Subject: AC servo motor, 850 W

We build servo drives and motors on our own lines, and need an AC servo motor with a built-in encoder for machine tools and feed axes. We plan 30,000 a year. It is a middle-priced product. Tooling is fine where that volume pays for it.

Ratings are 850 W, 5.39 N m at 1500 rpm, 14.2 N m peak and 3000 rpm at most. Our 200 V class drive gives three phases at 6.9 A continuous and 17 A peak. The motor must hold rated torque continuously at 40 °C, bolted to a metal machine face. Rotor inertia should lie between 12 and 16 kg cm², to suit our tuning.

The mounting is fixed: 130 mm square flange, pilot 110 h7 and 6 mm high, four M8 screws on a 145 mm circle. The shaft end is 19 h6 by 40 mm, with a 5 mm key and an M5 thread, and its tip stands 58 mm in front of the mounting face. Run-out may be 0.02 mm on the shaft and 0.04 mm on pilot and face. Belts put up to 490 N across the tip, and couplings 98 N along it either way. Bearings must run 20,000 hours without regreasing.

Behind the flange, stay inside the 130 mm square except on the connector side, where 130 mm above the axis is free. Allow 155 mm behind the mounting face and 6.5 kg.

Coolant splashes everywhere, so we need IP67 except where the shaft passes. Our power cable fits a four-pin MIL-DTL-5015 shell 18 receptacle, and the encoder cable a ten-pin shell 10. The encoder gets 5 V and answers over RS-485 with 24 bits a turn. The drive must know the angle at switch-on, without a battery; it need not know the turns. A repair shop must be able to change the encoder without touching windings or bearings.

**Design reasoning**

**What the shaft end asks of the bearings**

The worst steady case is 490 N across the tip. With bearing centres 7 and 89 mm behind the mounting face, the front bearing carries 490 × 147/82 = 880 N and the rear one 490 × 65/82 = 390 N. So the large bearing goes in front, in the piece that bolts to the machine.

At the 19 mm shoulder the bending stress is 490 × 40 / 673 = 29 MPa. The notch of a 1 mm fillet about doubles that, against a fatigue limit near 250 MPa for C45 steel. Peak torque puts 14.2/0.0095 = 1,500 N on the key. Over 13 mm of straight flank standing 2 mm proud, that is 58 MPa.

**A short, wide rotor**

Torque grows with diameter squared times length, and inertia with the fourth power. A 60 mm rotor would need a 78 mm stack, which adds 35 mm and breaks the 155 mm limit. Its inertia would be near 8 kg cm², under the window. I choose 81 mm across and 43 mm long. Core and shaft give 9.4 kg cm², magnets 3.1 and balance rings 0.8; with the rest of the shaft it comes to about 13.9.

Ten poles run against twelve teeth. Twenty neodymium magnets, 3.5 mm thick in the middle, are glued in two rows between ribs of the core. Cogging repeats every 6 degrees, so the second row is turned by 3. A 0.3 mm glass band covers the magnets and leaves 0.5 mm of air.

With about 0.9 T in the gap and 140 turns a phase, the flux linkage is 140 × 0.933 × 2 × 0.9 × 0.0405 × 0.043/5 = 0.082 V s. Torque per amp is 1.5 × 5 × 0.082 × √2 = 0.87 N m. That makes 6.0 N m at 6.9 A. At 17 A I expect about 14.7 N m, only some 4 % over the need.

**Twelve teeth wound in the open**

A one-piece stator ring would save the joints, but its coils must be wound through 4 mm slot mouths. My lined coils come within 0.6 mm of each other at the narrow end of the slot. A 3 mm lane for a winding needle would cost each coil two of its five layers, or force thinner wire and more heat.

So each tooth is its own stack of 86 sheets, 0.5 mm thick, wound with 35 turns of 1.06 mm wire. The teeth then dovetail into a ring. Stamping suits 31 million sheets a year, and varnish on the strip bonds each stack. Moulded PPS insulators cover the ends and aramid paper the slots. A ring-shaped board joins the 24 coil ends, so no loose wires have to be tied and sorted by hand.

**Three housing pieces and short screws**

A deep cast cup could join frame and rear end, but its bore would still need turning, and the casting alloy carries heat only half as well as 6063. I use an extruded 6063 frame between a die-cast flange and rear bracket, both A380. The extrusion brings its own screw ports and fins. The castings need draft, and 0.5 mm of stock where they are turned.

Four M6 screws hold each end; spigots of 123 mm take the side load and line up the bearings. At 2 kN a screw, friction holds 4 × 2,000 × 0.15 × 0.0685 = 82 N m, against 14.2.

The stator is shrunk in 0.09 mm tight. Aluminium outgrows steel by 0.0013 mm per degree at 118 mm, so that grip is gone near 90 °C. Retaining compound therefore carries the torque when hot, at only 0.015 MPa; its hold as the fit opens is to be tested hot.

**One bearing fixed, one sprung**

The front 6206 is held on the shaft by a shoulder and a circlip, and in the flange by a screwed keeper plate. The rear 6204 slides in a steel sleeve, because a bare aluminium seat would open as it warms. The sleeve is 0.08 mm tight in the bracket and still 0.04 mm tight at 90 °C. It is bored to size after pressing.

A wave washer pushes with 145 N, more than the 98 N that can push the shaft inward, so the balls stay loaded. Pulled outward, the front bearing sees 243 N. Its equivalent load is then about 1.0 kN, and (19.5/1.0)³ million turns make 82,000 hours at 1500 rpm.

**An encoder that forgives run-out**

A disc running out by 0.005 mm at a 17 mm track radius gives an error of 0.0025/17 rad, or 30 seconds of arc. One count of 24 bits is 0.08. A single sensor would pass that error on; two opposed sensors, averaged, cancel it. The absolute optical track gives the angle at switch-on.

The glass disc sits on a hub with a 1 in 10 taper, which has no play. The encoder base lies on one flat face of the bracket, and dowels place the board.

**Keeping coolant out and leads in order**

O-rings of 1.5 mm cord are squeezed to 1.15 mm at both frame ends and both faces of the encoder base. Gaskets seal the receptacles, and copper washers the three keeper screws that pass through the flange. The frame and cap screws stand outside their rings. The shaft leaves through a gap of 0.3 mm a side in a pressed-in cover, ahead of the bearing's own seal.

The power leads lie in one loop in a square pedestal and end in a keyed plug, which meets the connection board right below. The earth lead has its own M4 screw on bare metal there. A five-wire harness loops under the encoder cap.

Bought in are wire, slot paper, bearings, magnets, disc, sensors, receptacles, plugs, seals and standard hardware.

**Building and opening it**

The stator drops into the hot frame. The bearing and keeper go into the open flange; then the flange is pressed onto the finished rotor by the bearing's inner ring, through a 42 mm hole that the cover later closes. Rotor and flange enter the cold frame together. The rear bracket closes with no wire in it, and plug and earth lug go down the open pedestal. Encoder base, hub and board follow.

Direct current then locks the rotor, its offset is stored in the encoder, and the cap goes on. A repair shop removes the encoder from behind without opening the bracket, but must measure that offset again.

**Check against the brief**

- Rated torque: 6.0 N m by calculation; holding it continuously at 40 °C is to be tested. Copper loss is 3 × 6.9² × 0.38 = 54 W cold, and more when warm.
- Peak torque: not shown. 14.7 N m estimated, with little margin; saturation must be worked out, and the stack lengthened if it falls short; to be tested.
- 3000 rpm on 200 V: the motor makes 0.87 × 314/√3 = 158 V between phases warm, and an estimated 176 V cold, so it can reach the speed; torque there is to be tested.
- Inertia: met, about 13.9 kg cm² in a window of 12 to 16.
- Mounting and shaft sizes: met. Flange 130, pilot 109.98 × 6, four 9 mm holes for M8 on 145; shaft 18.99 × 40, key 5, M5, tip at 58 mm.
- Shaft loads: met by calculation.
- Bearing life: fatigue life met, 41,000 hours even at 3000 rpm, for 20,000 asked; grease life to be worked out from the bearings' temperature, and to be tested.
- Run-out: to be tested on every motor. Three housing pieces add their errors, and I estimate that 3 in 100 will exceed 0.04 mm on the face and need rework. This stays open: the frame's ends and spigots need closer tolerances before release.
- Room: met behind the face, 137 of 155 mm, and above the axis, 115 of 130 mm with the shipping cap on. The rest stays within the square, but the M6 heads lie flush with it and must move in by their tolerance.
- Mass: met, 5.5 kg nominal of 6.5 allowed; my sum of the pieces runs up to 5.8.
- IP67: to be tested. The shaft gap has no oil seal, so a motor standing shaft up under coolant is not protected. The buyer must say if any will; those need a seal.
- Connectors, 24 bits and angle at switch-on: met. Turns made while the power is off are not counted.
- 5 V and RS-485: wired, but the board's supply, processor and line driver aren't in the model yet and must be added before release.
- Encoder change: met, but the hub's taper grips by itself and needs a puller, and the offset must be measured anew.
- Price: not costed; to be worked out before release.

design.py (build123d, millimetres) builds the pieces and their assembly, and ends with product, the parts list, where each made piece names the folder of its shop programs. Its other words: bodies: what moves as one, the first standing still; joins: how the copies of a body hold; joints: a tree, each at 0 in the pose drawn; flexible: thin and springy; cables: drawn only; order: each copy with the way it comes from, and how far; show: about six seconds of the product at work; stands: false if it is held, hung or bolted down; mounted: what a wall, door or bench holds; set: formed after fitting; in_place: wound, tied or threaded where it sits; carries: the load of its use; yearly: how many are made in a year; spec: the ratings, loads, sizes and flows of such a product; drives: what moves each axis; tools: tool points with their payload; tolerances: datums, sizes and fits that matter, by piece. Part 1 of 2:

FILE: design.py
"""AC servo motor: 850 W, 5.39 N m at 1500 rpm, 130 mm flange, twelve segments, ten poles, serial optical encoder.

Pieces that lie round the shaft are built about the motor's datum: the origin is the middle of the mounting face,
+Z runs along the shaft toward the encoder, and +Y points to the connectors.
"""
import functools
import math

from build123d import *


# ---- Stations along the shaft
TIP = -58
SHOULDER = -18
PILOT_FACE = -6
PLATE_BACK = 12
FRAME_FRONT = 19
FRAME_REAR = 64.5
RIM_BACK = 70
BOSS_BACK = 76
FINS_BACK = 98
BRACKET_BACK = 101
BASE_BACK = 110
CAP_BACK = 137

# ---- Die castings
STOCK = 0.5  # on faces that are machined
DRAFT = 1
CORE_DRAFT = 2
SHUT_OFF_DRAFT = 4  # where one half of a die closes on the other
EDGE_BREAK = 0.3  # on cut edges that a hand meets
LEAD_IN = 0.4

# ---- Mounting face: 130 square, pilot 110 h7, four M8 on a circle of 145
FLANGE = 130
FLANGE_CORNER = 22.5
FLANGE_PARTING = 1
FLANGE_EDGE = 1.2
PILOT_D = 109.98
MOUNT_CIRCLE = 145
MOUNT_HOLE = 9
AXIS_HEIGHT = FLANGE / 2

# ---- Body: a barrel with two ribs on each side, one finned and one with a screw in each end
BARREL_R = 63
RIB_OUT = 64.7
RIB_NEAR, RIB_FAR = 26.5, 39
RIB_MIDDLE = (RIB_NEAR + RIB_FAR) / 2
RIB_FIN = 2
RIB_GAP_DEPTH = 8.5
RIB_FLUTE_DEPTH = 0.8
BOLT = (60, 33)  # the heads lie flush with the rim; the screws only pull, and the spigots take the side load
BOLT_TAP_DEPTH = 16
NOTCH_W, NOTCH_FLOOR = 12.5, 7
NOTCH_LIP_L, NOTCH_LIP_RUN_OUT = 10, 1.8  # the break on a notch's floor: its straight length, and the radius in which it ends
LOCK_WASHER, EARTH_WASHER, SHELL_WASHER = (10, 6.4, 0.7), (7, 4.3, 0.5), (5.5, 3.2, 0.45)  # outside, bore, thickness
SPIGOT_D, SPIGOT_L = 123, 2.5
SPIGOT_PLAY = 0.04  # of the frame's spigots as turned; shrinking on the stator swells them to a transition fit, which lines the bearings up
SLIP = 0.1  # play of the encoder's registers
CORD, GLAND_DEPTH, GLAND_W = 1.5, 1.15, 2  # O-rings in face grooves, squeezed 23 %
FRAME_SEAL, ENCODER_SEAL = SPIGOT_D - 2 * GLAND_W, 81  # bores of the rings, which lie on the grooves' inner walls
LIP_GAP = 0.1  # between the frame's ends and those walls
FRAME_BORE = 116  # as extruded; what is left of it stops the stator

# ---- Bearings
FRONT_BEARING = (30, 62, 16)  # 6206
REAR_BEARING = (20, 47, 14)  # 6204
FRONT_BEARING_Z, REAR_BEARING_Z = -1, 82
KEEPER_Z = FRONT_BEARING_Z + FRONT_BEARING[2]
KEEPER_D, KEEPER_BORE, KEEPER_T = 80, 55, 3
KEEPER_SCREW_R, KEEPER_SEAT_Z, KEEPER_COUNTERBORE = 35.5, -1, 6.5
KEEPER_NIP = 0.15  # the outer ring stands proud of its boss, so that the keeper clamps it
KEEPER_PEG_D, KEEPER_PEG_H, KEEPER_PEG_HOLE = 4, 1.5, (4.2, 2.5)  # two half-sheared pegs centre and clock the keeper
FRONT_BOSS_Z = KEEPER_Z - KEEPER_NIP
FRONT_HOLE = 42  # lets the press's sleeve and the circlip in
COVER_D, COVER_BORE, COVER_T, COVER_PRESS = 44, 30.6, 2, 0.08  # closes that hole to a narrow gap
SLEEVE_D, SLEEVE_BORE, SLEEVE_PRESS = 52, REAR_BEARING[1] + 0.01, 0.08  # steel seat of the floating bearing, still 0.04 tight at 90 C; its bore is sized last, after pressing in
SLEEVE_STOCK, SLEEVE_RUN_OUT = 0.2, 0.6  # left on the bore's wall until then; a chamfer lets the boring tool out short of the bracket's floor
SEALING_WASHER = (6, 3.2, 1)  # outside, bore, thickness
WAVE_Z = REAR_BEARING_Z + REAR_BEARING[2]
WAVE_ROOM = 1.5
WAVE_WASHER = (46, 38, 0.6)  # outside, bore, thickness; squeezed from 3 it gives 145 N, against 98 N of rated thrust
CIRCLIP_GROOVE_D, CIRCLIP_GROOVE_W, CIRCLIP_T = 28.6, 1.6, 1.5  # DIN 471

# ---- Stator: twelve segments, each wound by itself and then dovetailed into a ring
SHEET, SHEETS = 0.5, 86  # the dies gauge the strip and add or drop a sheet, which holds a stack to 0.25
STACK = SHEET * SHEETS
STACK_FRONT = 21
STACK_REAR = STACK_FRONT + STACK
STATOR_D, STATOR_BORE, SHRINK_FIT = 118, 82, 0.09
TEETH, FIRST_TOOTH = 12, 45
TOOTH_W, SHOE_BACK, YOKE_FACE, YOKE_FLAT, SLOT_MOUTH = 11, 43, 52.3, 11.6, 4
DOVETAIL_R, DOVETAIL, DOVETAIL_PLAY = 56.3, (1.8, 2.6, 1.5), 0.02  # neck, tip, length
CHUCK_GROOVE = (3, 0.8)  # width, depth: the winder and the shrinking fixture clock a segment by it
PUNCH_R = 0.3
PEG, PEG_D, PEG_L = (55.3, 2.7), 2, 3  # two pegs locate each insulator in its segment
PAPER, PAPER_LAP, CUFF = 0.25, 3, 2.5  # slot liners: thickness, lap of the flaps, overhang at each end of the stack
SADDLE, SADDLE_R, INSULATOR_WALL = 4, 1.5, 1.6
CHEEK_W, CHEEK_H, BOARD_SEAT = 21.4, 10, 12.5
WIRE, COIL_BUILD = 1.06, 5.2  # 1.16 over the enamel; five nested layers of seven turns
TERMINAL, TERMINAL_D, TERMINAL_L, TERMINAL_DEPTH = (53.9, 5.5), 1.2, 10, 5  # a pin for each end of a coil
PIN_R, PIN_D, PIN_HEAD_D, PIN_HEAD_H, POST_ROUND = 54, 2, 3.2, 0.8, 1.5
BOARD_T = 1.6
RING_BOARD_D, RING_BOARD_BORE = 114, 52  # it reaches in past the bearing boss, and so walls the leads off from the rotor
RING_BOARD_Z = STACK_REAR + BOARD_SEAT
TERMINAL_HOLE, HEADER_HOLE, PIN_HOLE = 1.5, 1.7, 2.4
HEADER, HEADER_Y, HEADER_PITCH, HEADER_WALL = (19.6, 9, 8), 34.5, 6.2, 1.2  # wide, long, high; its mouth looks up the pedestal
HEADER_PIN_D, HEADER_PIN_BEND, HEADER_PIN_REACH, HEADER_PIN_TAIL = 1.4, 1, 9.5, 3
POWER_PLUG_L, POWER_PLUG_SEAT = 13, 3  # the seat counts from the header's row of pins
CONTACT_D, CONTACT_L = 3, 12
PIN_PRESS = 0.01  # grip of the header's pins and the plug's contacts
POWER_LEAD = 1.7  # 1.25 mm2 in thin ETFE, 60 long

# ---- Rotor
POLES, SKEW = 10, 3
CORE_R, CORE_BORE, CORE_PRESS = 36.7, 36, 0.08
CORE_RIB_W, CORE_RIB_H = 1.2, 0.8
MAGNET_T, MAGNET_EDGE, MAGNET_ARC = 3.5, 2, 33.8
MAGNET_PLAY = 0.3  # along the shaft, in each row
BAND_T = 0.3
BALANCE_D, BALANCE_T, BALANCE_HOLE, BALANCE_HOLE_R = 78, 1.5, 5, 31

# ---- Shaft: end 19 h6 x 40 with a 5 x 5 key and M5
SHAFT_D = 18.99
COLLAR_D = 28
KEY_W, KEY_L, KEY_Z, KEYWAY_DEPTH = 5, 18, -45.5, 3
KEYWAY_W = KEY_W - 0.02  # P9
END_HOLE = (5, 0.8, 12, 15)  # thread, pitch, tapped, drilled
TIGHT = 0.01  # bearing seats k5
STOP_D, NECK_D, NECK_Z, STUB_D = 40, 26, 69, 16
HUB_SEAT_D, HUB_TAPER = 10, 1 / 10  # a ground taper centres the encoder's hub without play
HUB_SEAT_Z, SHAFT_END = 106, 114
HUB_HOLE = (3, 0.5, 8, 10)
CENTRE = 1  # depth of the 60 degree centres for grinding

# ---- Rear bracket
BRACKET_PARTING = 67
BAND_HALF, BAND_NOTCH = 23, 60.3
SHELL_R = (62, 59.8)  # at the rim and at the back
FINS, FIRST_FIN, FIN_PITCH = 11, -35.5, 5.7
FIN_TIP_R, FIN_TIP_W, FIN_ROOT_W, FIN_DRAFT = 64.5, 3.2, 4.6, 2
PEDESTAL, PEDESTAL_Z, PEDESTAL_TOP, PEDESTAL_FOOT = 35, 83, 82, 60.5
PEDESTAL_BLEND = 3
PEDESTAL_BORE, PEDESTAL_BOSS_D = 27, 6
REGISTER_D, REGISTER_H, REGISTER_LEAD = 42, 3, 0.3  # it lies inside all the screws, so that the encoder base seats on one flat face
DECK = BRACKET_BACK + REGISTER_H
BEARING_BOSS_Z, BEARING_BOSS_R, BRACKET_WALL, SHAFT_HOLE = 79.5, 30, 3.5, 17
BRACKET_FLOOR, SEAT_FLOOR = DECK - BRACKET_WALL, BRACKET_BACK - BRACKET_WALL
EARTH, EARTH_SEAT_W = (6.5, 48, 90.6), 8  # a bare seat under the pedestal, where a straight driver reaches it

# ---- Encoder
BASE_R = 44
LUG_OUT, LUG_NEAR, LUG_FAR, LUG_BACK = 44.8, 13, 28.5, 115
CAP_SCREW = (24, 40)
DIMPLE, DIMPLE_D, DIMPLE_DEPTH = (-LUG_FAR, -36, 105), 2, 0.5
CAP_FLANGE_BACK = 113
CAP_R = (38.3, 37)  # at the flange and at the back
CAP_WALL = 2.2
PORT, PORT_X, PORT_Z, PORT_TOP = 23.5, -16.5, 125, 42
PORT_BLEND = 1.2
PORT_BORE = 15
CAP_REGISTER_D, WEB_T = 78, 3.5
BASE_SCREW_R, POST_R, POST_D = 31, 25.5, 5.5
BASE_DOWEL, BOARD_DOWEL, DOWEL_L, DOWEL_DEPTH = 3, 2, 6, 3.5
BASE_DOWEL_HOLE, BOARD_DOWEL_HOLE = 3.1, 2.05
HUB_FRONT, HUB_FLOOR, HUB_D, HUB_FLANGE_D, HUB_BACK = 107, 114.5, 16, 26, 117.5
DISC_Z, DISC_D, DISC_BORE, DISC_T, TRACK_R = 116, 40, 14, 1, 17
ENCODER_BOARD_Z, ENCODER_BOARD_D, ENCODER_BOARD_BORE, ENCODER_BOARD_HOLE = 120, 59, 8, 2.7
SOCKET_AT = (-10, 3)
PLUG_L, PLUG_MATED = 5.7, 7.3  # JST GH

# ---- Receptacles: MIL-DTL-5015 shell 18 for power, a ten-pin shell 10 for the encoder
GASKET, GASKET_FREE = 0.5, 0.6
POWER_FLANGE, POWER_FLANGE_T, POWER_HOLES, POWER_SHELL_D, POWER_SHELL_H = 34.9, 3.2, 27, 28.6, 19
POWER_PIN, POWER_CUP_Z = 3.3, -14
POWER_KEY = 180  # the shell's key points to the encoder; in insert 18-10, A, B, C and D follow it clockwise on the mating face
SIGNAL_FLANGE, SIGNAL_FLANGE_T, SIGNAL_HOLES, SIGNAL_SHELL_D, SIGNAL_SHELL_H = 23, 2.5, 18, 14.8, 6.5
SIGNAL_PITCH, SIGNAL_CUP_Z = 2.4, -8
POWER_COVER = (31, 26.5, 6, 2.5)  # across, high, edge radius, pip
SIGNAL_COVER = (17, 9.7, 3, 2.8)


def polar(radius, angle):
    return radius * math.cos(math.radians(angle)), radius * math.sin(math.radians(angle))


def turned(point, angle):
    """A point of the XY plane, turned about the axis."""
    c, s = polar(1, angle)
    return point[0] * c - point[1] * s, point[0] * s + point[1] * c


def lean(depth, angle=DRAFT):
    return depth * math.tan(math.radians(angle))


def square(side):
    return [turned((side / 2, side / 2), a) for a in SIDES]


UP, DOWN = (Align.CENTER, Align.CENTER, Align.MIN), (Align.CENTER, Align.CENTER, Align.MAX)
SIDES = (0, 90, 180, 270)
BOLTS = [turned(BOLT, a) for a in SIDES]
MOUNT_HOLES = [polar(MOUNT_CIRCLE / 2, a + 45) for a in SIDES]
CAP_SCREWS = [turned(CAP_SCREW, a) for a in SIDES]
KEEPER_SCREWS = [polar(KEEPER_SCREW_R, a) for a in (90, 210, 330)]
BASE_SCREWS = [polar(BASE_SCREW_R, a) for a in (60, 180, 300)]
POSTS = [polar(POST_R, a) for a in (0, 120, 240)]
KEEPER_PEGS = [polar(KEEPER_SCREW_R, a) for a in (30, 150)]
DOWEL_POSTS = [polar(POST_R, a) for a in (90, 270)]
BASE_DOWEL_AT = polar(BASE_SCREW_R, 210)
SENSOR_ANGLES = (270, 90)  # opposed, so that the mean of the two readings is free of the disc's and the shaft's run-out
TOOTH_ANGLES = [FIRST_TOOTH + k * 360 / TEETH for k in range(TEETH)]
PEDESTAL_FACE = Plane((0, PEDESTAL_TOP, PEDESTAL_Z), x_dir=(1, 0, 0), z_dir=(0, 1, 0))
EARTH_FACE = Plane(EARTH, x_dir=(-1, 0, 0), z_dir=(0, 1, 0))
PORT_FACE = Plane((PORT_X, PORT_TOP, PORT_Z), x_dir=(1, 0, 0), z_dir=(0, 1, 0))


# ---------------------------------------------------------------- sketches
def outline(corners, plane=Plane.XZ):
    """A face through corners (a, b) or (a, b, radius); in XZ it is the half section of a round piece."""
    area = sum(p[0] * q[1] - q[0] * p[1] for p, q in zip(corners, [*corners[1:], corners[0]]))
    with BuildSketch(plane) as sketch:
        Polygon(*[p[:2] for p in (corners if area > 0 else corners[::-1])], align=None)
        for a, b, radius in (p for p in corners if len(p) == 3):
            fillet(sketch.vertices().sort_by_distance((a, b, 0))[0], radius)
    return sketch.sketch


def room(path):
    """The half section of what lies between a bore's path and the axis."""
    return outline([(0, path[0][1]), *path, (0, path[-1][1])])


def blocks(z, reach, width, places=(0,), depth=18):
    """Blocks that stand out from the barrel, the same on each of the four sides."""
    with BuildSketch(Plane.XY.offset(z)) as sketch:
        with PolarLocations(reach, 4), Locations(*[(0, y) for y in places]):
            RectangleRounded(depth, width, 0.8, align=(Align.MAX, Align.CENTER))
    return sketch.sketch


def ribs(z):
    return blocks(z, RIB_OUT, RIB_FAR - RIB_NEAR, (-RIB_MIDDLE, RIB_MIDDLE))


def disc(z, radius):
    with BuildSketch(Plane.XY.offset(z)) as sketch:
        Circle(radius)
    return sketch.sketch


def gland(bore, z):
    """Half section of an O-ring's groove, from the station z toward the encoder."""
    r = bore / 2
    return outline([(r, z), (r + GLAND_W, z), (r + GLAND_W, z + GLAND_DEPTH), (r, z + GLAND_DEPTH)])


def lug_outline(z, angle, inner=30):
    """One of the four lugs that take the cap's screws."""
    corners = [(0, inner), (LUG_FAR, inner - 8), (LUG_FAR, LUG_OUT, 2.5), (LUG_NEAR, LUG_OUT, 2), (LUG_NEAR - 7, LUG_OUT - 4)]
    return outline(corners, Plane.XY.offset(z).rotated((0, 0, angle)))


def encoder_outline(z):
    """The ring and the lugs that bracket, encoder base and cap share."""
    return [disc(z, BASE_R), *[lug_outline(z, side) for side in SIDES]]


def tapped(d, pitch, depth, drilled):
    """Half section of a blind tapped hole that goes down from the origin."""
    core = (d - pitch) / 2
    return outline([(0, 0), (d / 2, 0), (d / 2, -depth), (core, -depth), (core, -drilled), (0, -drilled - lean(core, 20))])


@functools.cache
def tapped_hole(*sizes):
    with BuildPart() as hole:
        revolve(tapped(*sizes), Axis.Z)
    return hole.part


M3_BLIND = (3, 0.5, 7.5, 9)  # thread, pitch, tapped, drilled
M4_BLIND = (4, 0.7, 8, 9.5)
M25_BLIND = (2.5, 0.45, 6, 7.2)
REAMED = (0.2, DOWEL_DEPTH, DOWEL_DEPTH + 1)  # a dowel's hole: the reamer's stock, reamed, drilled


# ---------------------------------------------------------------- front flange
SEAL_FRONT = FRAME_FRONT - SPIGOT_L - GLAND_DEPTH
LIP_FRONT = FRAME_FRONT - SPIGOT_L - LIP_GAP
DISH_R, POCKET_R, RELIEF_R = 49.7, 58.1, 61.5
LEDGE_R = FRAME_BORE / 2 - 1
RELIEF_WALL, RELIEF_DEPTH, RELIEF_PIN_R, MOUNT_BOSS_D = 3, 7.5, 58.3, 17
NOTCH_LIP = FLANGE / 2 - lean(NOTCH_FLOOR - FLANGE_PARTING)
NOTCH_FLARE = [(NOTCH_LIP - EDGE_BREAK + run, NOTCH_W / 2 + run) for run in (0, 2)]  # breaks a notch's upright edge
FLANGE_SPIGOT_BORE = [(SPIGOT_D / 2 + LEAD_IN, FRAME_FRONT), (SPIGOT_D / 2, FRAME_FRONT - LEAD_IN), (SPIGOT_D / 2, LIP_FRONT), (LEDGE_R, LIP_FRONT)]
FLANGE_BEARING_BORE = [(FRONT_BEARING[1] / 2 + 0.5, FRONT_BOSS_Z), (FRONT_BEARING[1] / 2, FRONT_BOSS_Z - 0.5), (FRONT_BEARING[1] / 2, FRONT_BEARING_Z), (KEEPER_BORE / 2, FRONT_BEARING_Z)]
FLANGE_SHAFT_BORE = [(COVER_D / 2 + 0.3, PILOT_FACE), (COVER_D / 2, PILOT_FACE + 0.3), (COVER_D / 2, PILOT_FACE + COVER_T), (FRONT_HOLE / 2, PILOT_FACE + COVER_T), (FRONT_HOLE / 2, FRONT_BEARING_Z)]
PILOT = [(PILOT_D / 2 - 0.5, PILOT_FACE), (PILOT_D / 2, PILOT_FACE + 0.5), (PILOT_D / 2, 0)]


@functools.cache
def flange_body():
    """The outside as cast; the die parts behind the bevel of the mounting face."""
    front = PILOT_FACE - STOCK
    with BuildPart() as body:
        with BuildSketch(Plane.XY.offset(FLANGE_PARTING)) as plate:
            RectangleRounded(FLANGE, FLANGE, FLANGE_CORNER)
        extrude(amount=PLATE_BACK - FLANGE_PARTING, taper=DRAFT)
        fillet(body.edges().group_by(Axis.Z)[-1], FLANGE_EDGE)
        extrude(plate.sketch, -STOCK - FLANGE_PARTING, taper=30)
        foot = PLATE_BACK - FLANGE_EDGE - 0.3
        for collar in (disc(foot, BARREL_R + 0.1), ribs(foot)):
            extrude(collar, FRAME_FRONT + STOCK - foot, taper=DRAFT)
        # pilot ring and hub, with a shallow dish between them
        pilot = [(PILOT_D / 2 + 0.4, front), (PILOT_D / 2 + 0.7, -STOCK, 0.8), (POCKET_R, -STOCK), (POCKET_R, 0)]
        # the dish's rim is cast with a bevel, of which facing leaves the edge break
        bevel = [(DISH_R, PILOT_FACE + EDGE_BREAK), (DISH_R + EDGE_BREAK + STOCK, front)]
        revolve(room([(29, front), (32, -3.5, 1.5), (49, -3.5, 1.5), *bevel, *pilot]), Axis.Z)
    return body.part


def notches(width, z=0):
    """Room for the heads of the frame's screws."""
    with BuildSketch(Plane.XY.offset(z)) as sketch:
        with PolarLocations(0, 4), Locations((BOLT[0] + 5, BOLT[1])):
            SlotCenterToCenter(10, width)
    return sketch.sketch


def notch_cores():
    """They run out past the rim, and shut on the die's other half with their own draft"""
    with BuildPart() as cores:
        extrude(notches(NOTCH_W - 0.5, -STOCK), NOTCH_FLOOR, taper=SHUT_OFF_DRAFT)
    return cores.part


def notch_breaks():
    """What comes off the edges of one notch: round its mouth, down its two sides and along its floor"""
    x, y = BOLT
    flare = [(u, y + v) for u, v in NOTCH_FLARE] + [(u, y - v) for u, v in NOTCH_FLARE[::-1]]
    mouth, sides = notches(NOTCH_W + 2 * EDGE_BREAK).faces().sort_by_distance((x, y, 0))[0], outline(flare, Plane.XY)
    with BuildPart() as breaks:
        extrude(mouth, EDGE_BREAK, taper=45)
        extrude(sides, NOTCH_FLOOR)
        with BuildSketch(Plane.XY.offset(NOTCH_FLOOR)):
            with Locations((NOTCH_LIP - EDGE_BREAK + NOTCH_LIP_RUN_OUT, y)):
                SlotCenterToCenter(NOTCH_LIP_L, 2 * NOTCH_LIP_RUN_OUT, rotation=90)
        extrude(amount=2 * EDGE_BREAK, taper=45)
    return breaks.part


def core_pins(spots, d, z, length):
    """Tapered pins of a die, from the station z."""
    with BuildPart() as pins:
        with BuildSketch(Plane.XY.offset(z)):
            with Locations(*spots):
                Circle(d / 2)
        extrude(amount=length, taper=CORE_DRAFT)
    return pins.part


@functools.cache
def flange_relief():
    """Pockets and cored holes in the mounting face keep the corners' walls even"""
    front, straight = -STOCK, FLANGE / 2 - FLANGE_CORNER
    corner = outline([(17, 36.5), (47, 36.5), (57.5, straight), (FLANGE, straight), (17, FLANGE)], Plane.XY)
    with BuildSketch() as pocket:
        RectangleRounded(FLANGE - 2 * RELIEF_WALL, FLANGE - 2 * RELIEF_WALL, FLANGE_CORNER - RELIEF_WALL)
        add(corner, mode=Mode.INTERSECT)
        Circle(RELIEF_R, mode=Mode.SUBTRACT)
        with Locations(MOUNT_HOLES[0]):
            Circle(MOUNT_BOSS_D / 2, mode=Mode.SUBTRACT)
        tangent = pocket.vertices().sort_by_distance((straight, FLANGE / 2, 0))[0]
        fillet([v for v in pocket.vertices() if v != tangent], 1.2)
    with BuildPart() as relief:
        with BuildSketch(Plane.XY.offset(front)):
            with PolarLocations(0, 4):
                add(pocket.sketch)
                with Locations((BOLT[0], 20.5)):
                    Circle(2)
        extrude(amount=RELIEF_DEPTH + STOCK, taper=CORE_DRAFT)
        fillet(relief.edges().group_by(Axis.Z)[-1], 0.6)
        add(notch_cores())
        add(core_pins([turned((RELIEF_PIN_R, -RIB_MIDDLE), a) for a in SIDES], 5.6, RELIEF_DEPTH, SEAL_FRONT - RELIEF_DEPTH))
        add(core_pins(MOUNT_HOLES, MOUNT_HOLE - 0.5, front, PLATE_BACK - front))
        add(core_pins(BOLTS, 6.1, NOTCH_FLOOR + front, FRAME_FRONT - NOTCH_FLOOR + 2 * STOCK))
    return relief.part


@functools.cache
def flange_core():
    """Room for the end windings, bearing seat, room for the circlip and shaft hole"""
    top, seat, ledge = FRONT_BOSS_Z + STOCK, FRONT_BEARING[1] / 2 - 0.3, FRONT_BEARING_Z + STOCK
    pocket = [(POCKET_R + 0.2, FRAME_FRONT + 1), (POCKET_R - 0.4, 4, 2), (53, 0.5, 3), (36.2, 0.5, 2), (35.5, top)]
    bore = [(seat, top), (seat - 0.6, ledge, 0.8), (KEEPER_BORE / 2 + 0.2, ledge), (KEEPER_BORE / 2 - 0.2, -2.2, 0.8), (FRONT_HOLE / 2 - 0.3, -2.2), (FRONT_HOLE / 2 - 0.6, PILOT_FACE - STOCK)]
    with BuildPart() as webs:
        # six ribs, and five bosses for the keeper's screws and pegs
        with BuildSketch():
            with PolarLocations(47, 6, start_angle=30):
                Rectangle(27, 3.4)
        extrude(amount=8, taper=CORE_DRAFT)
        with BuildSketch():
            with Locations(*KEEPER_SCREWS, *KEEPER_PEGS):
                Circle(4.4)
        extrude(amount=top, taper=CORE_DRAFT)
        revolve(room([(33, -1), (33, top + 1)]), Axis.Z, mode=Mode.SUBTRACT)
    with BuildPart() as core:
        revolve(room(pocket + bore), Axis.Z)
        add(webs.part, mode=Mode.SUBTRACT)
    return core.part


def make_front_flange():
    body, cores, breaks = flange_body(), [flange_core(), flange_relief()], notch_breaks()
    with BuildPart() as flange:
        add(body)
        add(cores, mode=Mode.SUBTRACT)
        revolve(outline([(0, PILOT_FACE), *PILOT, (FLANGE, 0), (FLANGE, TIP), (0, TIP)]), Axis.Z, mode=Mode.SUBTRACT)
        split(bisect_by=Plane.XY.offset(FRAME_FRONT), keep=Keep.BOTTOM)
        revolve(room([*FLANGE_SPIGOT_BORE, (LEDGE_R, FRONT_BOSS_Z), *FLANGE_BEARING_BORE]), Axis.Z, mode=Mode.SUBTRACT)
        revolve(room(FLANGE_SHAFT_BORE), Axis.Z, mode=Mode.SUBTRACT)
        revolve(gland(FRAME_SEAL, SEAL_FRONT), Axis.Z, mode=Mode.SUBTRACT)
        with Locations(*[(x, y, FRONT_BOSS_Z) for x, y in KEEPER_PEGS]):
            Hole(KEEPER_PEG_HOLE[0] / 2, KEEPER_PEG_HOLE[1])
        extrude(notches(NOTCH_W), NOTCH_FLOOR, mode=Mode.SUBTRACT)
        with PolarLocations(0, 4):
            add(breaks, mode=Mode.SUBTRACT)
        for face in (Plane(origin=(0, 0, 0), z_dir=(0, 0, -1)), Plane.XY.offset(PLATE_BACK)):
            with Locations(face), Locations(*MOUNT_HOLES):
                CounterSinkHole(MOUNT_HOLE / 2, MOUNT_HOLE / 2 + EDGE_BREAK, PLATE_BACK, counter_sink_angle=90)
        with Locations(*BOLTS):
            Hole(6.6 / 2)
        with Locations(Plane(origin=(0, 0, PILOT_FACE), x_dir=(-1, 0, 0), z_dir=(0, 0, -1))):
            with Locations(*KEEPER_SCREWS):
                CounterBoreHole(3.4 / 2, KEEPER_COUNTERBORE / 2, KEEPER_SEAT_Z - PILOT_FACE)
    return flange.part


# ---------------------------------------------------------------- frame
FRAME_ENDS = (FRAME_FRONT - SPIGOT_L, FRAME_REAR + SPIGOT_L)
SPIGOT_R = (SPIGOT_D - SPIGOT_PLAY) / 2
STATOR_SEAT = [(STATOR_D / 2 + 0.3, FRAME_ENDS[1]), (STATOR_D / 2, FRAME_ENDS[1] - 1), (STATOR_D / 2, STACK_FRONT), (FRAME_BORE / 2, STACK_FRONT)]


def frame_spigot(end, seat):
    return [(SPIGOT_R - 0.3, end), (SPIGOT_R, end + math.copysign(0.3, seat - end)), (SPIGOT_R, seat)]


@functools.cache
def frame_profile():
    """The extruded section."""
    gap = (RIB_FAR - RIB_NEAR - 3 * RIB_FIN) / 2
    corner_ribs = ribs(0)
    with BuildSketch() as profile:
        Circle(BARREL_R)
        add(corner_ribs)
        fillet([v for v in profile.vertices() if abs(math.hypot(v.X, v.Y) - BARREL_R) < 0.01 and abs(v.Y) > 1], 1)
        with PolarLocations(RIB_OUT, 4):
            with Locations((0, -RIB_MIDDLE)), GridLocations(0, gap + RIB_FIN, 1, 2):
                SlotOverall(2 * RIB_GAP_DEPTH, gap, mode=Mode.SUBTRACT)
            with Locations((1, RIB_MIDDLE)), GridLocations(0, gap + RIB_FIN, 1, 2):
                RectangleRounded(2 * RIB_FLUTE_DEPTH + 2, gap, 0.6, mode=Mode.SUBTRACT)
        Circle(FRAME_BORE / 2, mode=Mode.SUBTRACT)
        with Locations(*BOLTS):
            Circle(5 / 2, mode=Mode.SUBTRACT)  # screw ports at the core size of M6
    return profile.sketch


def make_frame():
    front, rear = FRAME_ENDS
    section = Plane.XY.offset(front) * frame_profile()
    with BuildPart() as frame:
        extrude(section, rear - front)
        for end, seat in ((front, FRAME_FRONT), (rear, FRAME_REAR)):
            revolve(outline([*frame_spigot(end, seat), (FLANGE, seat), (FLANGE, end)]), Axis.Z, mode=Mode.SUBTRACT)
            with Locations(*[(x, y, seat) for x, y in BOLTS]):
                Hole(6 / 2, BOLT_TAP_DEPTH)
        revolve(room(STATOR_SEAT), Axis.Z, mode=Mode.SUBTRACT)
    return frame.part


# ---------------------------------------------------------------- rear bracket
SEAL_REAR = FRAME_REAR + SPIGOT_L + GLAND_DEPTH
LIP_REAR = FRAME_REAR + SPIGOT_L + LIP_GAP
WAVE_SEAT = WAVE_Z + WAVE_ROOM
BRACKET_SPIGOT_BORE = [(SPIGOT_D / 2 + LEAD_IN, FRAME_REAR), (SPIGOT_D / 2, FRAME_REAR + LEAD_IN), (SPIGOT_D / 2, LIP_REAR), (LEDGE_R, LIP_REAR)]
BRACKET_BEARING_BORE = [(SLEEVE_D / 2 + LEAD_IN, BEARING_BOSS_Z), (SLEEVE_D / 2, BEARING_BOSS_Z + 1), (SLEEVE_D / 2, WAVE_SEAT), (17, WAVE_SEAT)]
BRACKET_SHAFT_BORE = [(SHAFT_HOLE / 2 + LEAD_IN, DECK), (SHAFT_HOLE / 2, DECK - LEAD_IN), (SHAFT_HOLE / 2, WAVE_SEAT)]
REGISTER = [((REGISTER_D - SLIP) / 2 - REGISTER_LEAD, DECK), ((REGISTER_D - SLIP) / 2, DECK - REGISTER_LEAD), ((REGISTER_D - SLIP) / 2, BRACKET_BACK)]


@functools.cache
def bracket_fin():
    with BuildPart() as fin:
        root = SHELL_R[1] - 3
        flank = [(root, FIN_ROOT_W / 2 + 0.3), (FIN_TIP_R, FIN_TIP_W / 2)]
        extrude(outline([*flank, *[(r, -w) for r, w in flank[::-1]]], Plane.XY.offset(RIM_BACK - 1)), FINS_BACK - RIM_BACK + 1, taper=FIN_DRAFT)
        revolve(room([(FIN_TIP_R + 1.6, FRAME_REAR), (FIN_TIP_R - 0.8, FINS_BACK + 0.3, 3.5)]), Axis.Z, mode=Mode.INTERSECT)
    return fin.part


def pedestal_slide(out=2):
    """The square room in the pedestal, with a boss for a screw in each corner"""
    with BuildSketch(PEDESTAL_FACE.offset(STOCK * 2)) as mouth:
        Rectangle(PEDESTAL_BORE, PEDESTAL_BORE)
        with Locations(*square(POWER_HOLES)):
            Circle(PEDESTAL_BOSS_D / 2, mode=Mode.SUBTRACT)
        fillet(mouth.vertices(), 2)
    with BuildPart() as slide:
        extrude(mouth.sketch, -30, taper=CORE_DRAFT)
        extrude(mouth.sketch, out)
    return slide.part


def pedestal_blend(z, shell):
    """Section of the blend between the pedestal's +X side and a shell of that radius; both its ends lie just under their faces."""
    side, r = PEDESTAL / 2 + 0.2 - lean(z - BRACKET_PARTING), PEDESTAL_BLEND
    centre = (side + r, math.sqrt((shell - 0.1 + r) ** 2 - (side + r) ** 2))
    with BuildSketch(Plane.XY.offset(z)) as sketch:
        Polygon((0.9 * centre[0], 0.9 * centre[1]), centre, (side - 2, centre[1]), (side - 2, 0.9 * centre[1]), align=None)
        with Locations(centre):
            Circle(r, mode=Mode.SUBTRACT)
    return sketch.sketch


def bracket_pins():
    """They core the holes of the frame's screws, from the rim"""
    return core_pins(BOLTS, 6.1, FRAME_REAR - STOCK, BOSS_BACK - FRAME_REAR + STOCK)


@functools.cache
def bracket_body():
    """The outside as cast; the die parts in the rim."""
    fin, z, front = bracket_fin(), BRACKET_PARTING, PEDESTAL_Z - PEDESTAL / 2
    fin_angles = [side + FIRST_FIN + k * FIN_PITCH for side in SIDES for k in range(FINS)]
    half, top = PEDESTAL / 2 + 0.3, PEDESTAL_TOP + 0.9
    with BuildPart() as pedestal:
        extrude(outline([(-half, 50), (half, 50), (half, top), (-half, top)], Plane.XY.offset(z)), front + PEDESTAL - z, taper=DRAFT)
        fillet(pedestal.edges().group_by(Axis.Z)[-1].filter_by(Axis.Y), 1.5)
        extrude(outline([(-half, front, 1.4), (half, front, 1.4), (half, z), (-half, z)], Plane.XZ.offset(-top)), top - 50)
        # it overhangs the back a little
        extrude(outline([(45, FINS_BACK), (PEDESTAL_FOOT, FINS_BACK), (PEDESTAL_FOOT + 6, FINS_BACK + 5), (45, FINS_BACK + 5)], Plane.YZ), PEDESTAL, both=True, mode=Mode.SUBTRACT)
    sections = [pedestal_blend(RIM_BACK, SHELL_R[0]), pedestal_blend(FINS_BACK, SHELL_R[1])]
    with BuildPart() as blends:
        loft(sections, ruled=True)
        mirror(about=Plane.YZ)
    with BuildPart() as body:
        # rim: the frame's outline, with a flat band between the ribs
        for rim in (disc(z, BARREL_R), ribs(z), blocks(z, RIB_OUT, 2 * BAND_HALF, depth=10), blocks(z, BAND_NOTCH, 2 * RIB_MIDDLE, depth=8)):
            extrude(rim, FRAME_REAR - STOCK - z)
            extrude(rim, RIM_BACK - z, taper=CORE_DRAFT)
        extrude(blocks(RIM_BACK, RIB_OUT - 0.15, RIB_FAR - RIB_NEAR - 0.3, [RIB_MIDDLE]), BOSS_BACK - RIM_BACK, taper=DRAFT)
        revolve(room([(SHELL_R[0], RIM_BACK), (SHELL_R[1], FINS_BACK, 2), (REGISTER_D / 2 + 0.8, FINS_BACK), (REGISTER_D / 2 + 0.4, DECK + STOCK)]), Axis.Z)
        for seat in encoder_outline(FINS_BACK):
            extrude(seat, BRACKET_BACK + STOCK - FINS_BACK, taper=DRAFT)
        # the pedestal takes the place of the top fins
        add([pedestal.part, blends.part])
        with Locations(*[Rot(0, 0, a) for a in fin_angles if abs(a - 90) > 23]):
            add(fin)
    return body.part


@functools.cache
def bracket_core():
    """The room inside: shell, bearing boss, three ribs, the bosses of screws and dowel, and the earth boss"""
    seat, boss, ledge, root = SLEEVE_D / 2 - 0.3, BEARING_BOSS_Z - STOCK, WAVE_SEAT - STOCK, BRACKET_BACK
    shell = [(58.3, FRAME_REAR - 1), (57.2, 94.5, 2), (45, 94.5, 2), (40.5, SEAT_FLOOR, 2), (BEARING_BOSS_R + 0.9, SEAT_FLOOR, 1.5), (BEARING_BOSS_R, boss)]
    bore = [(seat, boss), (seat - 0.6, ledge, 0.8), (18.3, ledge), (18, BRACKET_FLOOR, 0.8), (SHAFT_HOLE / 2 - 0.3, BRACKET_FLOOR), (SHAFT_HOLE / 2 - 0.6, DECK + STOCK)]
    with BuildPart() as core:
        revolve(room(shell + bore), Axis.Z)
        with BuildSketch(Plane.XY.offset(root)):
            with PolarLocations(43, 3, start_angle=60):
                Rectangle(33, 3.4)
        extrude(amount=88 - root, taper=CORE_DRAFT, mode=Mode.SUBTRACT)
        for spots, radius, top in ((BASE_SCREWS + CAP_SCREWS, 4.2, 89), ([BASE_DOWEL_AT], 3.5, 93.5)):
            with BuildSketch(Plane.XY.offset(root)):
                with Locations(*spots):
                    Circle(radius)
            extrude(amount=top - root, taper=CORE_DRAFT, mode=Mode.SUBTRACT)
        with BuildSketch(Plane.XY.offset(root)):
            with Locations((EARTH[0], EARTH[1] + 0.8)):
                RectangleRounded(9, 13, 2, align=(Align.CENTER, Align.MAX))
        extrude(amount=EARTH[2] - EARTH_SEAT_W / 2 + 0.1 - root, taper=CORE_DRAFT, mode=Mode.SUBTRACT)
    return core.part


EARTH_SEAT = (-1.5, 4)  # ends of the milled seat's middle line, from the screw toward the lug's barrel


def make_rear_bracket():
    body, cores = bracket_body(), [bracket_core(), bracket_pins(), pedestal_slide()]
    m3, m4, reamed = tapped_hole(*M3_BLIND), tapped_hole(*M4_BLIND), tapped_hole(BASE_DOWEL, *REAMED)
    with BuildPart() as bracket:
        add(body)
        add(cores, mode=Mode.SUBTRACT)
        split(bisect_by=Plane.XY.offset(FRAME_REAR), keep=Keep.TOP)
        split(bisect_by=PEDESTAL_FACE, keep=Keep.BOTTOM)
        revolve(outline([(0, DECK), *REGISTER, (BARREL_R, BRACKET_BACK), (BARREL_R, BASE_BACK), (0, BASE_BACK)]), Axis.Z, mode=Mode.SUBTRACT)
        revolve(room(BRACKET_SPIGOT_BORE), Axis.Z, mode=Mode.SUBTRACT)
        revolve(gland(FRAME_SEAL, SEAL_REAR - GLAND_DEPTH), Axis.Z, mode=Mode.SUBTRACT)
        revolve(room([(BEARING_BOSS_R + 2, BEARING_BOSS_Z - 1), (BEARING_BOSS_R + 2, BEARING_BOSS_Z), *BRACKET_BEARING_BORE]), Axis.Z, mode=Mode.SUBTRACT)
        revolve(room(BRACKET_SHAFT_BORE), Axis.Z, mode=Mode.SUBTRACT)
        with Locations(*[(x, y, BOSS_BACK) for x, y in BOLTS]):
            Hole(6.6 / 2, 20)
        with Locations(*[(x, y, BRACKET_BACK) for x, y in CAP_SCREWS + BASE_SCREWS]):
            add(m3, mode=Mode.SUBTRACT)
        with Locations(PEDESTAL_FACE), Locations(*square(POWER_HOLES)):
            add(m3, mode=Mode.SUBTRACT)
        with Locations((*BASE_DOWEL_AT, BRACKET_BACK)):
            add(reamed, mode=Mode.SUBTRACT)
        with BuildSketch(EARTH_FACE):
            with Locations((sum(EARTH_SEAT) / 2, 0)):
                SlotCenterToCenter(EARTH_SEAT[1] - EARTH_SEAT[0], EARTH_SEAT_W)
        extrude(amount=PEDESTAL_TOP - EARTH[1], mode=Mode.SUBTRACT)
        with Locations(EARTH_FACE):
            add(m4, mode=Mode.SUBTRACT)
    return bracket.part


# ---------------------------------------------------------------- encoder base and cap
WEB_BACK = BRACKET_BACK + WEB_T
LUG_PINS = (CAP_SCREW, (17, 41.6))  # core the base's lugs


def base_bore(d, face, floor):
    """Path of a register's bore, from a face of the base inward."""
    r = d / 2
    return [(r + REGISTER_LEAD, face), (r, face + math.copysign(REGISTER_LEAD, floor - face)), (r, floor)]


BASE_FRONT_BORE = base_bore(REGISTER_D, BRACKET_BACK, WEB_BACK + STOCK)
BASE_REAR_BORE = base_bore(CAP_REGISTER_D, BASE_BACK, BASE_BACK - REGISTER_H - 0.3)


@functools.cache
def base_body():
    """The outside as cast; the die parts at the front face."""
    front, r = BRACKET_BACK - STOCK, CAP_REGISTER_D / 2
    pins = core_pins([turned(p, a) for p in LUG_PINS for a in SIDES], 3, BASE_BACK + STOCK, -7)
    with BuildPart() as body:
        for rim in encoder_outline(front):
            extrude(rim, BASE_BACK + STOCK - front, taper=DRAFT)
        revolve(room([(REGISTER_D / 2 - 0.6, front), (REGISTER_D / 2 - 0.3, WEB_BACK), (r - 0.8, WEB_BACK, 1), (r - 0.4, BASE_BACK + STOCK)]), Axis.Z, mode=Mode.SUBTRACT)
        add(pins, mode=Mode.SUBTRACT)
        # five posts on the web carry the board: three for its screws, two for its dowels
        with BuildSketch(Plane.XY.offset(WEB_BACK)):
            with Locations(*POSTS, *DOWEL_POSTS):
                Circle(POST_D / 2 + 0.5)
        extrude(amount=ENCODER_BOARD_Z + STOCK - WEB_BACK, taper=CORE_DRAFT)
    return body.part


def make_encoder_base():
    body, m25, reamed = base_body(), tapped_hole(*M25_BLIND), tapped_hole(BOARD_DOWEL, *REAMED)
    with BuildPart() as base:
        add(body)
        split(bisect_by=Plane.XY.offset(BRACKET_BACK), keep=Keep.TOP)
        split(bisect_by=Plane.XY.offset(ENCODER_BOARD_Z), keep=Keep.BOTTOM)
        revolve(room(BASE_FRONT_BORE), Axis.Z, mode=Mode.SUBTRACT)
        revolve(outline([(BARREL_R, BASE_BACK + 1), (BARREL_R, BASE_BACK), *BASE_REAR_BORE, (35, BASE_REAR_BORE[-1][1]), (35, BASE_BACK + 1)]), Axis.Z, mode=Mode.SUBTRACT)
        for z in (BRACKET_BACK, BASE_BACK - GLAND_DEPTH):
            revolve(gland(ENCODER_SEAL, z), Axis.Z, mode=Mode.SUBTRACT)
        with Locations(*[(x, y, WEB_BACK) for x, y in CAP_SCREWS + BASE_SCREWS]):
            Hole(3.4 / 2)
        with Locations((*BASE_DOWEL_AT, WEB_BACK)):
            Hole(BASE_DOWEL_HOLE / 2)
        for spots, hole in ((POSTS, m25), (DOWEL_POSTS, reamed)):
            with Locations(*[(x, y, ENCODER_BOARD_Z) for x, y in spots]):
                add(hole, mode=Mode.SUBTRACT)
        with Locations(Plane(DIMPLE, z_dir=(-1, 0, 0))):
            Hole(DIMPLE_D / 2, DIMPLE_DEPTH)
    return base.part


CAP_FRONT = BASE_BACK - REGISTER_H
CAP_SPIGOT = [((CAP_REGISTER_D - SLIP) / 2 - REGISTER_LEAD, CAP_FRONT), ((CAP_REGISTER_D - SLIP) / 2, CAP_FRONT + REGISTER_LEAD), ((CAP_REGISTER_D - SLIP) / 2, BASE_BACK)]


def port_slide(out=2):
    """The tapered bore under the encoder's receptacle"""
    with BuildPart() as slide:
        with BuildSketch(PORT_FACE.offset(out)):
            Circle(PORT_BORE / 2 + lean(out, CORE_DRAFT))
        extrude(amount=-18 - out, taper=CORE_DRAFT)
    return slide.part


@functools.cache
def cap_body():
    """The outside as cast; the die parts at the back of the flange."""
    z = CAP_FLANGE_BACK
    with BuildPart() as body:
        revolve(room([(CAP_REGISTER_D / 2 + 0.4, CAP_FRONT - STOCK), (CAP_REGISTER_D / 2 + 0.6, BASE_BACK), (CAP_R[0], BASE_BACK), (CAP_R[0], z), (CAP_R[1], CAP_BACK)]), Axis.Z)
        # boss of the receptacle
        with BuildSketch(Plane.XY.offset(z)):
            with Locations((PORT_X, PORT_TOP + 0.8)):
                Rectangle(PORT + 0.8, 26, align=(Align.CENTER, Align.MAX))
        extrude(amount=CAP_BACK - z, taper=DRAFT)
        roots = [e for e in body.edges(Select.NEW) if e.bounding_box().size.Z > (CAP_BACK - z) / 2]
        fillet(roots, PORT_BLEND)
        fillet([e for e in body.edges().group_by(Axis.Z)[-1] if e.center().Y < PORT_TOP - 1], 1)
        for rim in encoder_outline(z):
            extrude(rim, BASE_BACK - STOCK - z, taper=DRAFT)
        for side in SIDES:
            extrude(lug_outline(z, side), LUG_BACK - z, taper=3)
    return body.part


@functools.cache
def cap_core():
    """The room inside, with a rib that backs the two inner screws of the receptacle"""
    with BuildPart() as core:
        revolve(room([(CAP_R[0] - CAP_WALL + 0.3, CAP_FRONT - 1), (CAP_R[1] - CAP_WALL, CAP_BACK - CAP_WALL, 1.5)]), Axis.Z)
        with BuildSketch(Plane.XY.offset(CAP_BACK)):
            with Locations((PORT_X + SIGNAL_HOLES / 2, 36)):
                Rectangle(6.5, 8)
        extrude(amount=CAP_FLANGE_BACK - 1 - CAP_BACK, taper=DRAFT, mode=Mode.SUBTRACT)
    return core.part


def make_encoder_cap():
    body, cores, m25 = cap_body(), [cap_core(), port_slide()], tapped_hole(*M25_BLIND)
    with BuildPart() as cap:
        add(body)
        add(cores, mode=Mode.SUBTRACT)
        revolve(outline([(0, CAP_FRONT), *CAP_SPIGOT, (BARREL_R, BASE_BACK), (BARREL_R, BRACKET_BACK), (0, BRACKET_BACK)]), Axis.Z, mode=Mode.SUBTRACT)
        with BuildSketch(PORT_FACE):
            Rectangle(PORT + 2, CAP_BACK - CAP_FLANGE_BACK)
        extrude(amount=2, mode=Mode.SUBTRACT)
        with Locations(*[(x, y, BASE_BACK) for x, y in CAP_SCREWS]):
            Hole(3.4 / 2, 6)
        with Locations(PORT_FACE), Locations(*square(SIGNAL_HOLES)):
            add(m25, mode=Mode.SUBTRACT)
    return cap.part


# ---------------------------------------------------------------- stator
PEGS = [PEG, (PEG[0], -PEG[1])]
COIL_ENDS = [(TERMINAL[0], -TERMINAL[1]), TERMINAL]


def segment_side(side, play):
    """One side of the segment along +X, from the bore outward; both dovetails point counter-clockwise."""
    half, (neck, tip, length) = side * 180 / TEETH, DOVETAIL
    mouth = -side * SLOT_MOUTH / 2
    shoe_end = (SHOE_BACK * math.sin(math.pi / TEETH) - SLOT_MOUTH / 2) / math.cos(math.pi / TEETH)
    slot = [(SHOE_BACK, shoe_end), (SHOE_BACK, TOOTH_W / 2), (YOKE_FACE, TOOTH_W / 2), (YOKE_FACE, YOKE_FLAT)]
    seam = turned((YOKE_FACE, side * YOKE_FLAT), -half)[0]
    dovetail = [(-neck / 2 - play, 0), (-tip / 2 - play, length + play), (tip / 2 + play, length + play), (neck / 2 + play, 0)]
    return [turned((STATOR_BORE / 2 - 2, mouth), half), *[(x, side * y, PUNCH_R) for x, y in slot], polar(seam, half),
            *[(*turned((DOVETAIL_R + u, v), half), PUNCH_R) for u, v in dovetail], polar(STATOR_D, half)]


def make_stator_lamination():
    """One tooth with its shoe and its share of the yoke."""
    blank = outline([*segment_side(-1, DOVETAIL_PLAY), *segment_side(1, 0)[::-1]], Plane.XY)
    with BuildPart() as lamination:
        with BuildSketch():
            add(blank)
            Circle((STATOR_D + SHRINK_FIT) / 2, mode=Mode.INTERSECT)
            Circle(STATOR_BORE / 2, mode=Mode.SUBTRACT)
            with Locations((STATOR_D / 2, 0)):
                RectangleRounded(2 * CHUCK_GROOVE[1], CHUCK_GROOVE[0], PUNCH_R, mode=Mode.SUBTRACT)
            with Locations(*PEGS):
                Circle(PEG_D / 2, mode=Mode.SUBTRACT)
        extrude(amount=SHEET)
    return lamination.part


def make_slot_liner():
    """One length of paper lines shoe, tooth and yoke; after winding, its flaps are folded over the coil's side and lap each other."""
    x0, x1, y0 = SHOE_BACK, YOKE_FACE, TOOTH_W / 2
    y1, lap = y0 + PAPER + COIL_BUILD, ((x0 + x1 - PAPER_LAP) / 2, (x0 + x1 + PAPER_LAP) / 2)
    outside = outline([(x0, y0, PUNCH_R), (x1, y0, PUNCH_R), (x1, y1 + 2 * PAPER), (lap[0], y1 + 2 * PAPER), (lap[0], y1 + PAPER), (x0, y1 + PAPER)], Plane.XY)
    inside = outline([(x0 + PAPER, y0 + PAPER), (x1 - PAPER, y0 + PAPER), (x1 - PAPER, y1 + PAPER), (lap[1], y1 + PAPER), (lap[1], y1), (x0 + PAPER, y1)], Plane.XY)
    with BuildPart() as liner:
        with BuildSketch():
            add(outside)
            add(inside, mode=Mode.SUBTRACT)
        extrude(amount=STACK / 2 + CUFF, both=True)
    return liner.part


def saddle_hollow():
    with BuildPart() as hollow:
        with BuildSketch():
            with Locations(((SHOE_BACK + YOKE_FACE) / 2, 0)):
                RectangleRounded(YOKE_FACE - SHOE_BACK - INSULATOR_WALL, TOOTH_W - 2 * INSULATOR_WALL, 1)
        extrude(amount=SADDLE - INSULATOR_WALL, taper=CORE_DRAFT)
    return hollow.part

def insulator_body(inner_height):
    """End cap for the tooth along +X: a hollow saddle between two cheeks, and a foot with two pegs; z = 0 lies on the end of the stack."""
    w, wall, draft = TOOTH_W / 2, INSULATOR_WALL, 0.6
    top, hollow = w - lean(SADDLE, draft), saddle_hollow()
    saddle = outline([(-w, 0), (w, 0), (top, SADDLE, SADDLE_R), (-top, SADDLE, SADDLE_R)], Plane.YZ.offset(SHOE_BACK - wall / 2))
    with BuildPart() as insulator:
        extrude(saddle, YOKE_FACE - SHOE_BACK + wall)
        for x, length, width, height in ((SHOE_BACK - wall, wall, CHEEK_W, inner_height), (YOKE_FACE, wall, CHEEK_W, CHEEK_H), (YOKE_FACE + wall / 2, 4, 9, wall)):
            with BuildSketch():
                with Locations((x + length / 2, 0)):
                    RectangleRounded(length, width, 0.5)
            extrude(amount=height, taper=draft)
        add(hollow, mode=Mode.SUBTRACT)
        with Locations(*PEGS):
            Cone(PEG_D / 2 - 0.15, PEG_D / 2 - 0.02, PEG_L, align=DOWN)
    return insulator.part


def make_front_insulator():
    body = insulator_body(CHEEK_H)
    with BuildPart() as insulator:
        add(body)
    return insulator.part


def make_terminal_pin():
    """A waist anchors it in the moulding."""
    r, middle = TERMINAL_D / 2, TERMINAL_DEPTH / 2
    with BuildPart() as pin:
        revolve(room([(r, 0), (r, middle - 0.7), (r - 0.15, middle - 0.5), (r - 0.15, middle + 0.5), (r, middle + 0.7), (r, TERMINAL_L - 0.3), (r - 0.3, TERMINAL_L)]), Axis.Z)
    return pin.part


def terminal_pair():
    pin = make_terminal_pin()
    return [Pos(x, y, CHEEK_H - TERMINAL_DEPTH) * pin for x, y in COIL_ENDS]


def make_rear_insulator(staked=True):
    """With two posts moulded round the terminals, a slot that leads the wire's start down to the first layer, and a pin for the connection board, whose end is melted over."""
    body, pins, top, r = insulator_body(BOARD_SEAT), terminal_pair(), BOARD_SEAT + BOARD_T, POST_ROUND
    head = [(PIN_D / 2, top), (PIN_HEAD_D / 2, top), (PIN_HEAD_D / 2, top + PIN_HEAD_H)] if staked else [(PIN_D / 2, top + PIN_HEAD_H * (PIN_HEAD_D / PIN_D) ** 2)]
    y, half = -TERMINAL[1] / 2, WIRE / 2 + 0.1
    slot = outline([(y - half, SADDLE), (y + half, SADDLE), (y + half + 0.1, CHEEK_H), (y - half - 0.1, CHEEK_H)], Plane.YZ.offset(YOKE_FACE - 1))
    with BuildPart() as insulator:
        add(body)
        extrude(slot, INSULATOR_WALL + 2, mode=Mode.SUBTRACT)
        revolve(Pos(PIN_R, 0) * room([(r, 0), (r - 0.15, BOARD_SEAT), (PIN_D / 2, BOARD_SEAT), *head]), Axis((PIN_R, 0, 0), (0, 0, 1)))
        with Locations(*COIL_ENDS):
            Cone(r, r - 0.12, CHEEK_H, align=UP)
        add(pins, mode=Mode.SUBTRACT)
    return insulator.part


def make_coil():
    """35 turns drawn as one ring, with each end wrapped round its terminal; z = 0 is the middle of the stack."""
    w, h, r, wrap = TOOTH_W + 2 * PAPER, STACK + 2 * SADDLE, SADDLE_R + PAPER, STACK / 2 + CHEEK_H + 0.1
    with BuildPart() as coil:
        with BuildSketch(Plane.YZ.offset(SHOE_BACK + PAPER)):
            RectangleRounded(w + 2 * COIL_BUILD, h + 2 * COIL_BUILD, r + COIL_BUILD)
            RectangleRounded(w, h, r, mode=Mode.SUBTRACT)
        extrude(amount=YOKE_FACE - SHOE_BACK - 2 * PAPER)
        with Locations(*[(YOKE_FACE - 0.6, y, h / 2 + COIL_BUILD - 1) for _, y in COIL_ENDS]):
            Cylinder(WIRE / 2, 3, align=UP)
        with BuildSketch(Plane.XY.offset(wrap)):
            with Locations(*COIL_ENDS):
                Circle(TERMINAL_D / 2 + 0.02 + WIRE + 0.1)
                Circle(TERMINAL_D / 2 + 0.02, mode=Mode.SUBTRACT)
        extrude(amount=2 * WIRE)
    return coil.part


TERMINALS = [turned(end, a) for a in TOOTH_ANGLES for end in COIL_ENDS]
PINS = [polar(PIN_R, a) for a in TOOTH_ANGLES]
HEADER_PINS = [(k * HEADER_PITCH, HEADER_Y) for k in (1, 0, -1)]


def make_connection_board():
    with BuildPart() as board:
        with BuildSketch():
            Circle(RING_BOARD_D / 2)
            Circle(RING_BOARD_BORE / 2, mode=Mode.SUBTRACT)
            for spots, d in ((TERMINALS, TERMINAL_HOLE), (PINS, PIN_HOLE), (HEADER_PINS, HEADER_HOLE)):
                with Locations(*spots):
                    Circle(d / 2, mode=Mode.SUBTRACT)
        extrude(amount=BOARD_T)
    return board.part


def power_plug_section(squeeze=0.0):
    """Seen along +Y, from the plug's seat; two cut corners key it."""
    x, z0, z1 = (HEADER[0] - squeeze) / 2 - HEADER_WALL, HEADER_WALL + squeeze / 2, HEADER[2] - HEADER_WALL - squeeze / 2
    return outline([(-x, z0), (x, z0), (x, z1 - 1.5), (x - 1.5, z1), (1.5 - x, z1), (-x, z1 - 1.5)], Plane.XZ.offset(-HEADER_Y - POWER_PLUG_SEAT))


PLUG_BACK = Plane((0, HEADER_Y + POWER_PLUG_SEAT + POWER_PLUG_L, HEADER[2] / 2), x_dir=(1, 0, 0), z_dir=(0, 1, 0))
POLE_SPOTS = [(x, 0) for x, _ in HEADER_PINS]


def make_power_header():
    """z = 0 lies on the connection board."""
    mouth = power_plug_section(0.04)
    with BuildPart() as header:
        with Locations((0, HEADER_Y + HEADER_PIN_BEND)):
            Box(*HEADER, align=(Align.CENTER, Align.MIN, Align.MIN))
        extrude(mouth, HEADER[1], dir=(0, 1, 0), mode=Mode.SUBTRACT)
        with Locations(PLUG_BACK), Locations(*POLE_SPOTS):
            Hole((HEADER_PIN_D - PIN_PRESS) / 2, POWER_PLUG_L + POWER_PLUG_SEAT)
    return header.part


def make_header_pin():
    """It rises from the board behind the header, and bends into its mouth."""
    with BuildPart() as pin:
        with BuildLine(Plane.YZ) as path:
            FilletPolyline((0, -HEADER_PIN_TAIL), (0, HEADER[2] / 2), (HEADER_PIN_REACH, HEADER[2] / 2), radius=HEADER_PIN_BEND)
        with BuildSketch(Plane.XY.offset(-HEADER_PIN_TAIL)):
            Circle(HEADER_PIN_D / 2)
        sweep(path=path.line)
    return pin.part


def make_power_plug():
    section = power_plug_section()
    with BuildPart() as plug:
        extrude(section, POWER_PLUG_L, dir=(0, 1, 0))
        chamfer(plug.edges().group_by(Axis.Y)[0], 0.5)
        with Locations(PLUG_BACK), Locations(*POLE_SPOTS):
            CounterBoreHole(HEADER_PIN_D / 2 + 0.2, (CONTACT_D - PIN_PRESS) / 2, CONTACT_L, POWER_PLUG_L)
    return plug.part


def make_crimp_contact():
    """Its sleeve grips the header's pin, and the lead is crimped in at z = 0"""
    with BuildPart() as contact:
        Cylinder(CONTACT_D / 2, CONTACT_L, align=DOWN)
        with Locations((0, 0, -CONTACT_L)):
            Cylinder((HEADER_PIN_D - PIN_PRESS) / 2, HEADER_PIN_REACH - POWER_PLUG_SEAT, align=UP, mode=Mode.SUBTRACT)
    return contact.part


# ---------------------------------------------------------------- rotor
CORE_STOP = STACK_FRONT - BALANCE_T  # the core grows from here toward the encoder, so its height has no say in the gap to the keeper
CIRCLIP_Z = FRONT_BEARING_Z - CIRCLIP_T


def taper(z):
    """Radius of the hub's seat."""
    return (HUB_SEAT_D - HUB_TAPER * (z - HUB_SEAT_Z)) / 2


def shaft_front(grind=0.0):
    """The shaft's outline from its tip to the collar between front bearing and core; grind is the stock on the ground seats."""
    end, seat = SHAFT_D / 2 + grind, (FRONT_BEARING[0] + TIGHT) / 2 + grind
    return [(end - 1, TIP), (end, TIP + 1), (end, SHOULDER, 1), (COLLAR_D / 2 - 0.5, SHOULDER), (COLLAR_D / 2, SHOULDER + 0.5), (COLLAR_D / 2, PILOT_FACE - 1.5),
            (seat, PILOT_FACE), (seat, KEEPER_Z), (STOP_D / 2 - 0.5, KEEPER_Z), (STOP_D / 2, KEEPER_Z + 0.5)]


def shaft_rear(grind=0.0):
    """The same from the encoder's end."""
    seat, core = (REAR_BEARING[0] + TIGHT) / 2 + grind, (CORE_BORE + CORE_PRESS) / 2
    return [(taper(SHAFT_END) + grind - 0.5, SHAFT_END), (taper(SHAFT_END - 0.5) + grind, SHAFT_END - 0.5), (taper(HUB_SEAT_Z) + grind, HUB_SEAT_Z),
            (STUB_D / 2 - 0.5, HUB_SEAT_Z), (STUB_D / 2, HUB_SEAT_Z - 0.5), (STUB_D / 2, WAVE_Z + 1.5),
            (seat - grind - 0.5, WAVE_Z + 1.5), (seat, WAVE_Z), (seat, REAR_BEARING_Z), (NECK_D / 2 - 0.3, REAR_BEARING_Z), (NECK_D / 2, REAR_BEARING_Z - 0.3),
            (NECK_D / 2, NECK_Z, 1), (core - 0.4, NECK_Z), (core, NECK_Z - 1.5), (core, CORE_STOP), (STOP_D / 2, CORE_STOP)]


def make_shaft():
    m5, m3 = tapped_hole(*END_HOLE), tapped_hole(*HUB_HOLE)
    groove = (FRONT_BEARING_Z - CIRCLIP_GROOVE_W, FRONT_BEARING_Z)
    with BuildPart() as shaft:
        revolve(room([*shaft_front(), *shaft_rear()[::-1]]), Axis.Z)
        revolve(outline([(CIRCLIP_GROOVE_D / 2, groove[0]), (STOP_D, groove[0]), (STOP_D, groove[1]), (CIRCLIP_GROOVE_D / 2, groove[1])]), Axis.Z, mode=Mode.SUBTRACT)
        with BuildSketch(Plane((0, SHAFT_D / 2, KEY_Z), x_dir=(0, 0, 1), z_dir=(0, 1, 0))):
            SlotOverall(KEY_L, KEYWAY_W)
        extrude(amount=-KEYWAY_DEPTH, mode=Mode.SUBTRACT)
        with Locations(Location((0, 0, TIP), (180, 0, 0))):
            add(m5, mode=Mode.SUBTRACT)
            Cone(END_HOLE[0] / 2, END_HOLE[0] / 2 + lean(CENTRE, 30), CENTRE, align=DOWN, mode=Mode.SUBTRACT)
        with Locations((0, 0, SHAFT_END)):
            add(m3, mode=Mode.SUBTRACT)
            Cone(HUB_HOLE[0] / 2, HUB_HOLE[0] / 2 + lean(CENTRE, 30), CENTRE, align=DOWN, mode=Mode.SUBTRACT)
    return shaft.part


def make_key():
    with BuildPart() as key:
        with BuildSketch():
            SlotOverall(KEY_L, KEY_W)
        extrude(amount=KEY_W)
        chamfer(key.edges().filter_by(Plane.XY), 0.25)
    return key.part
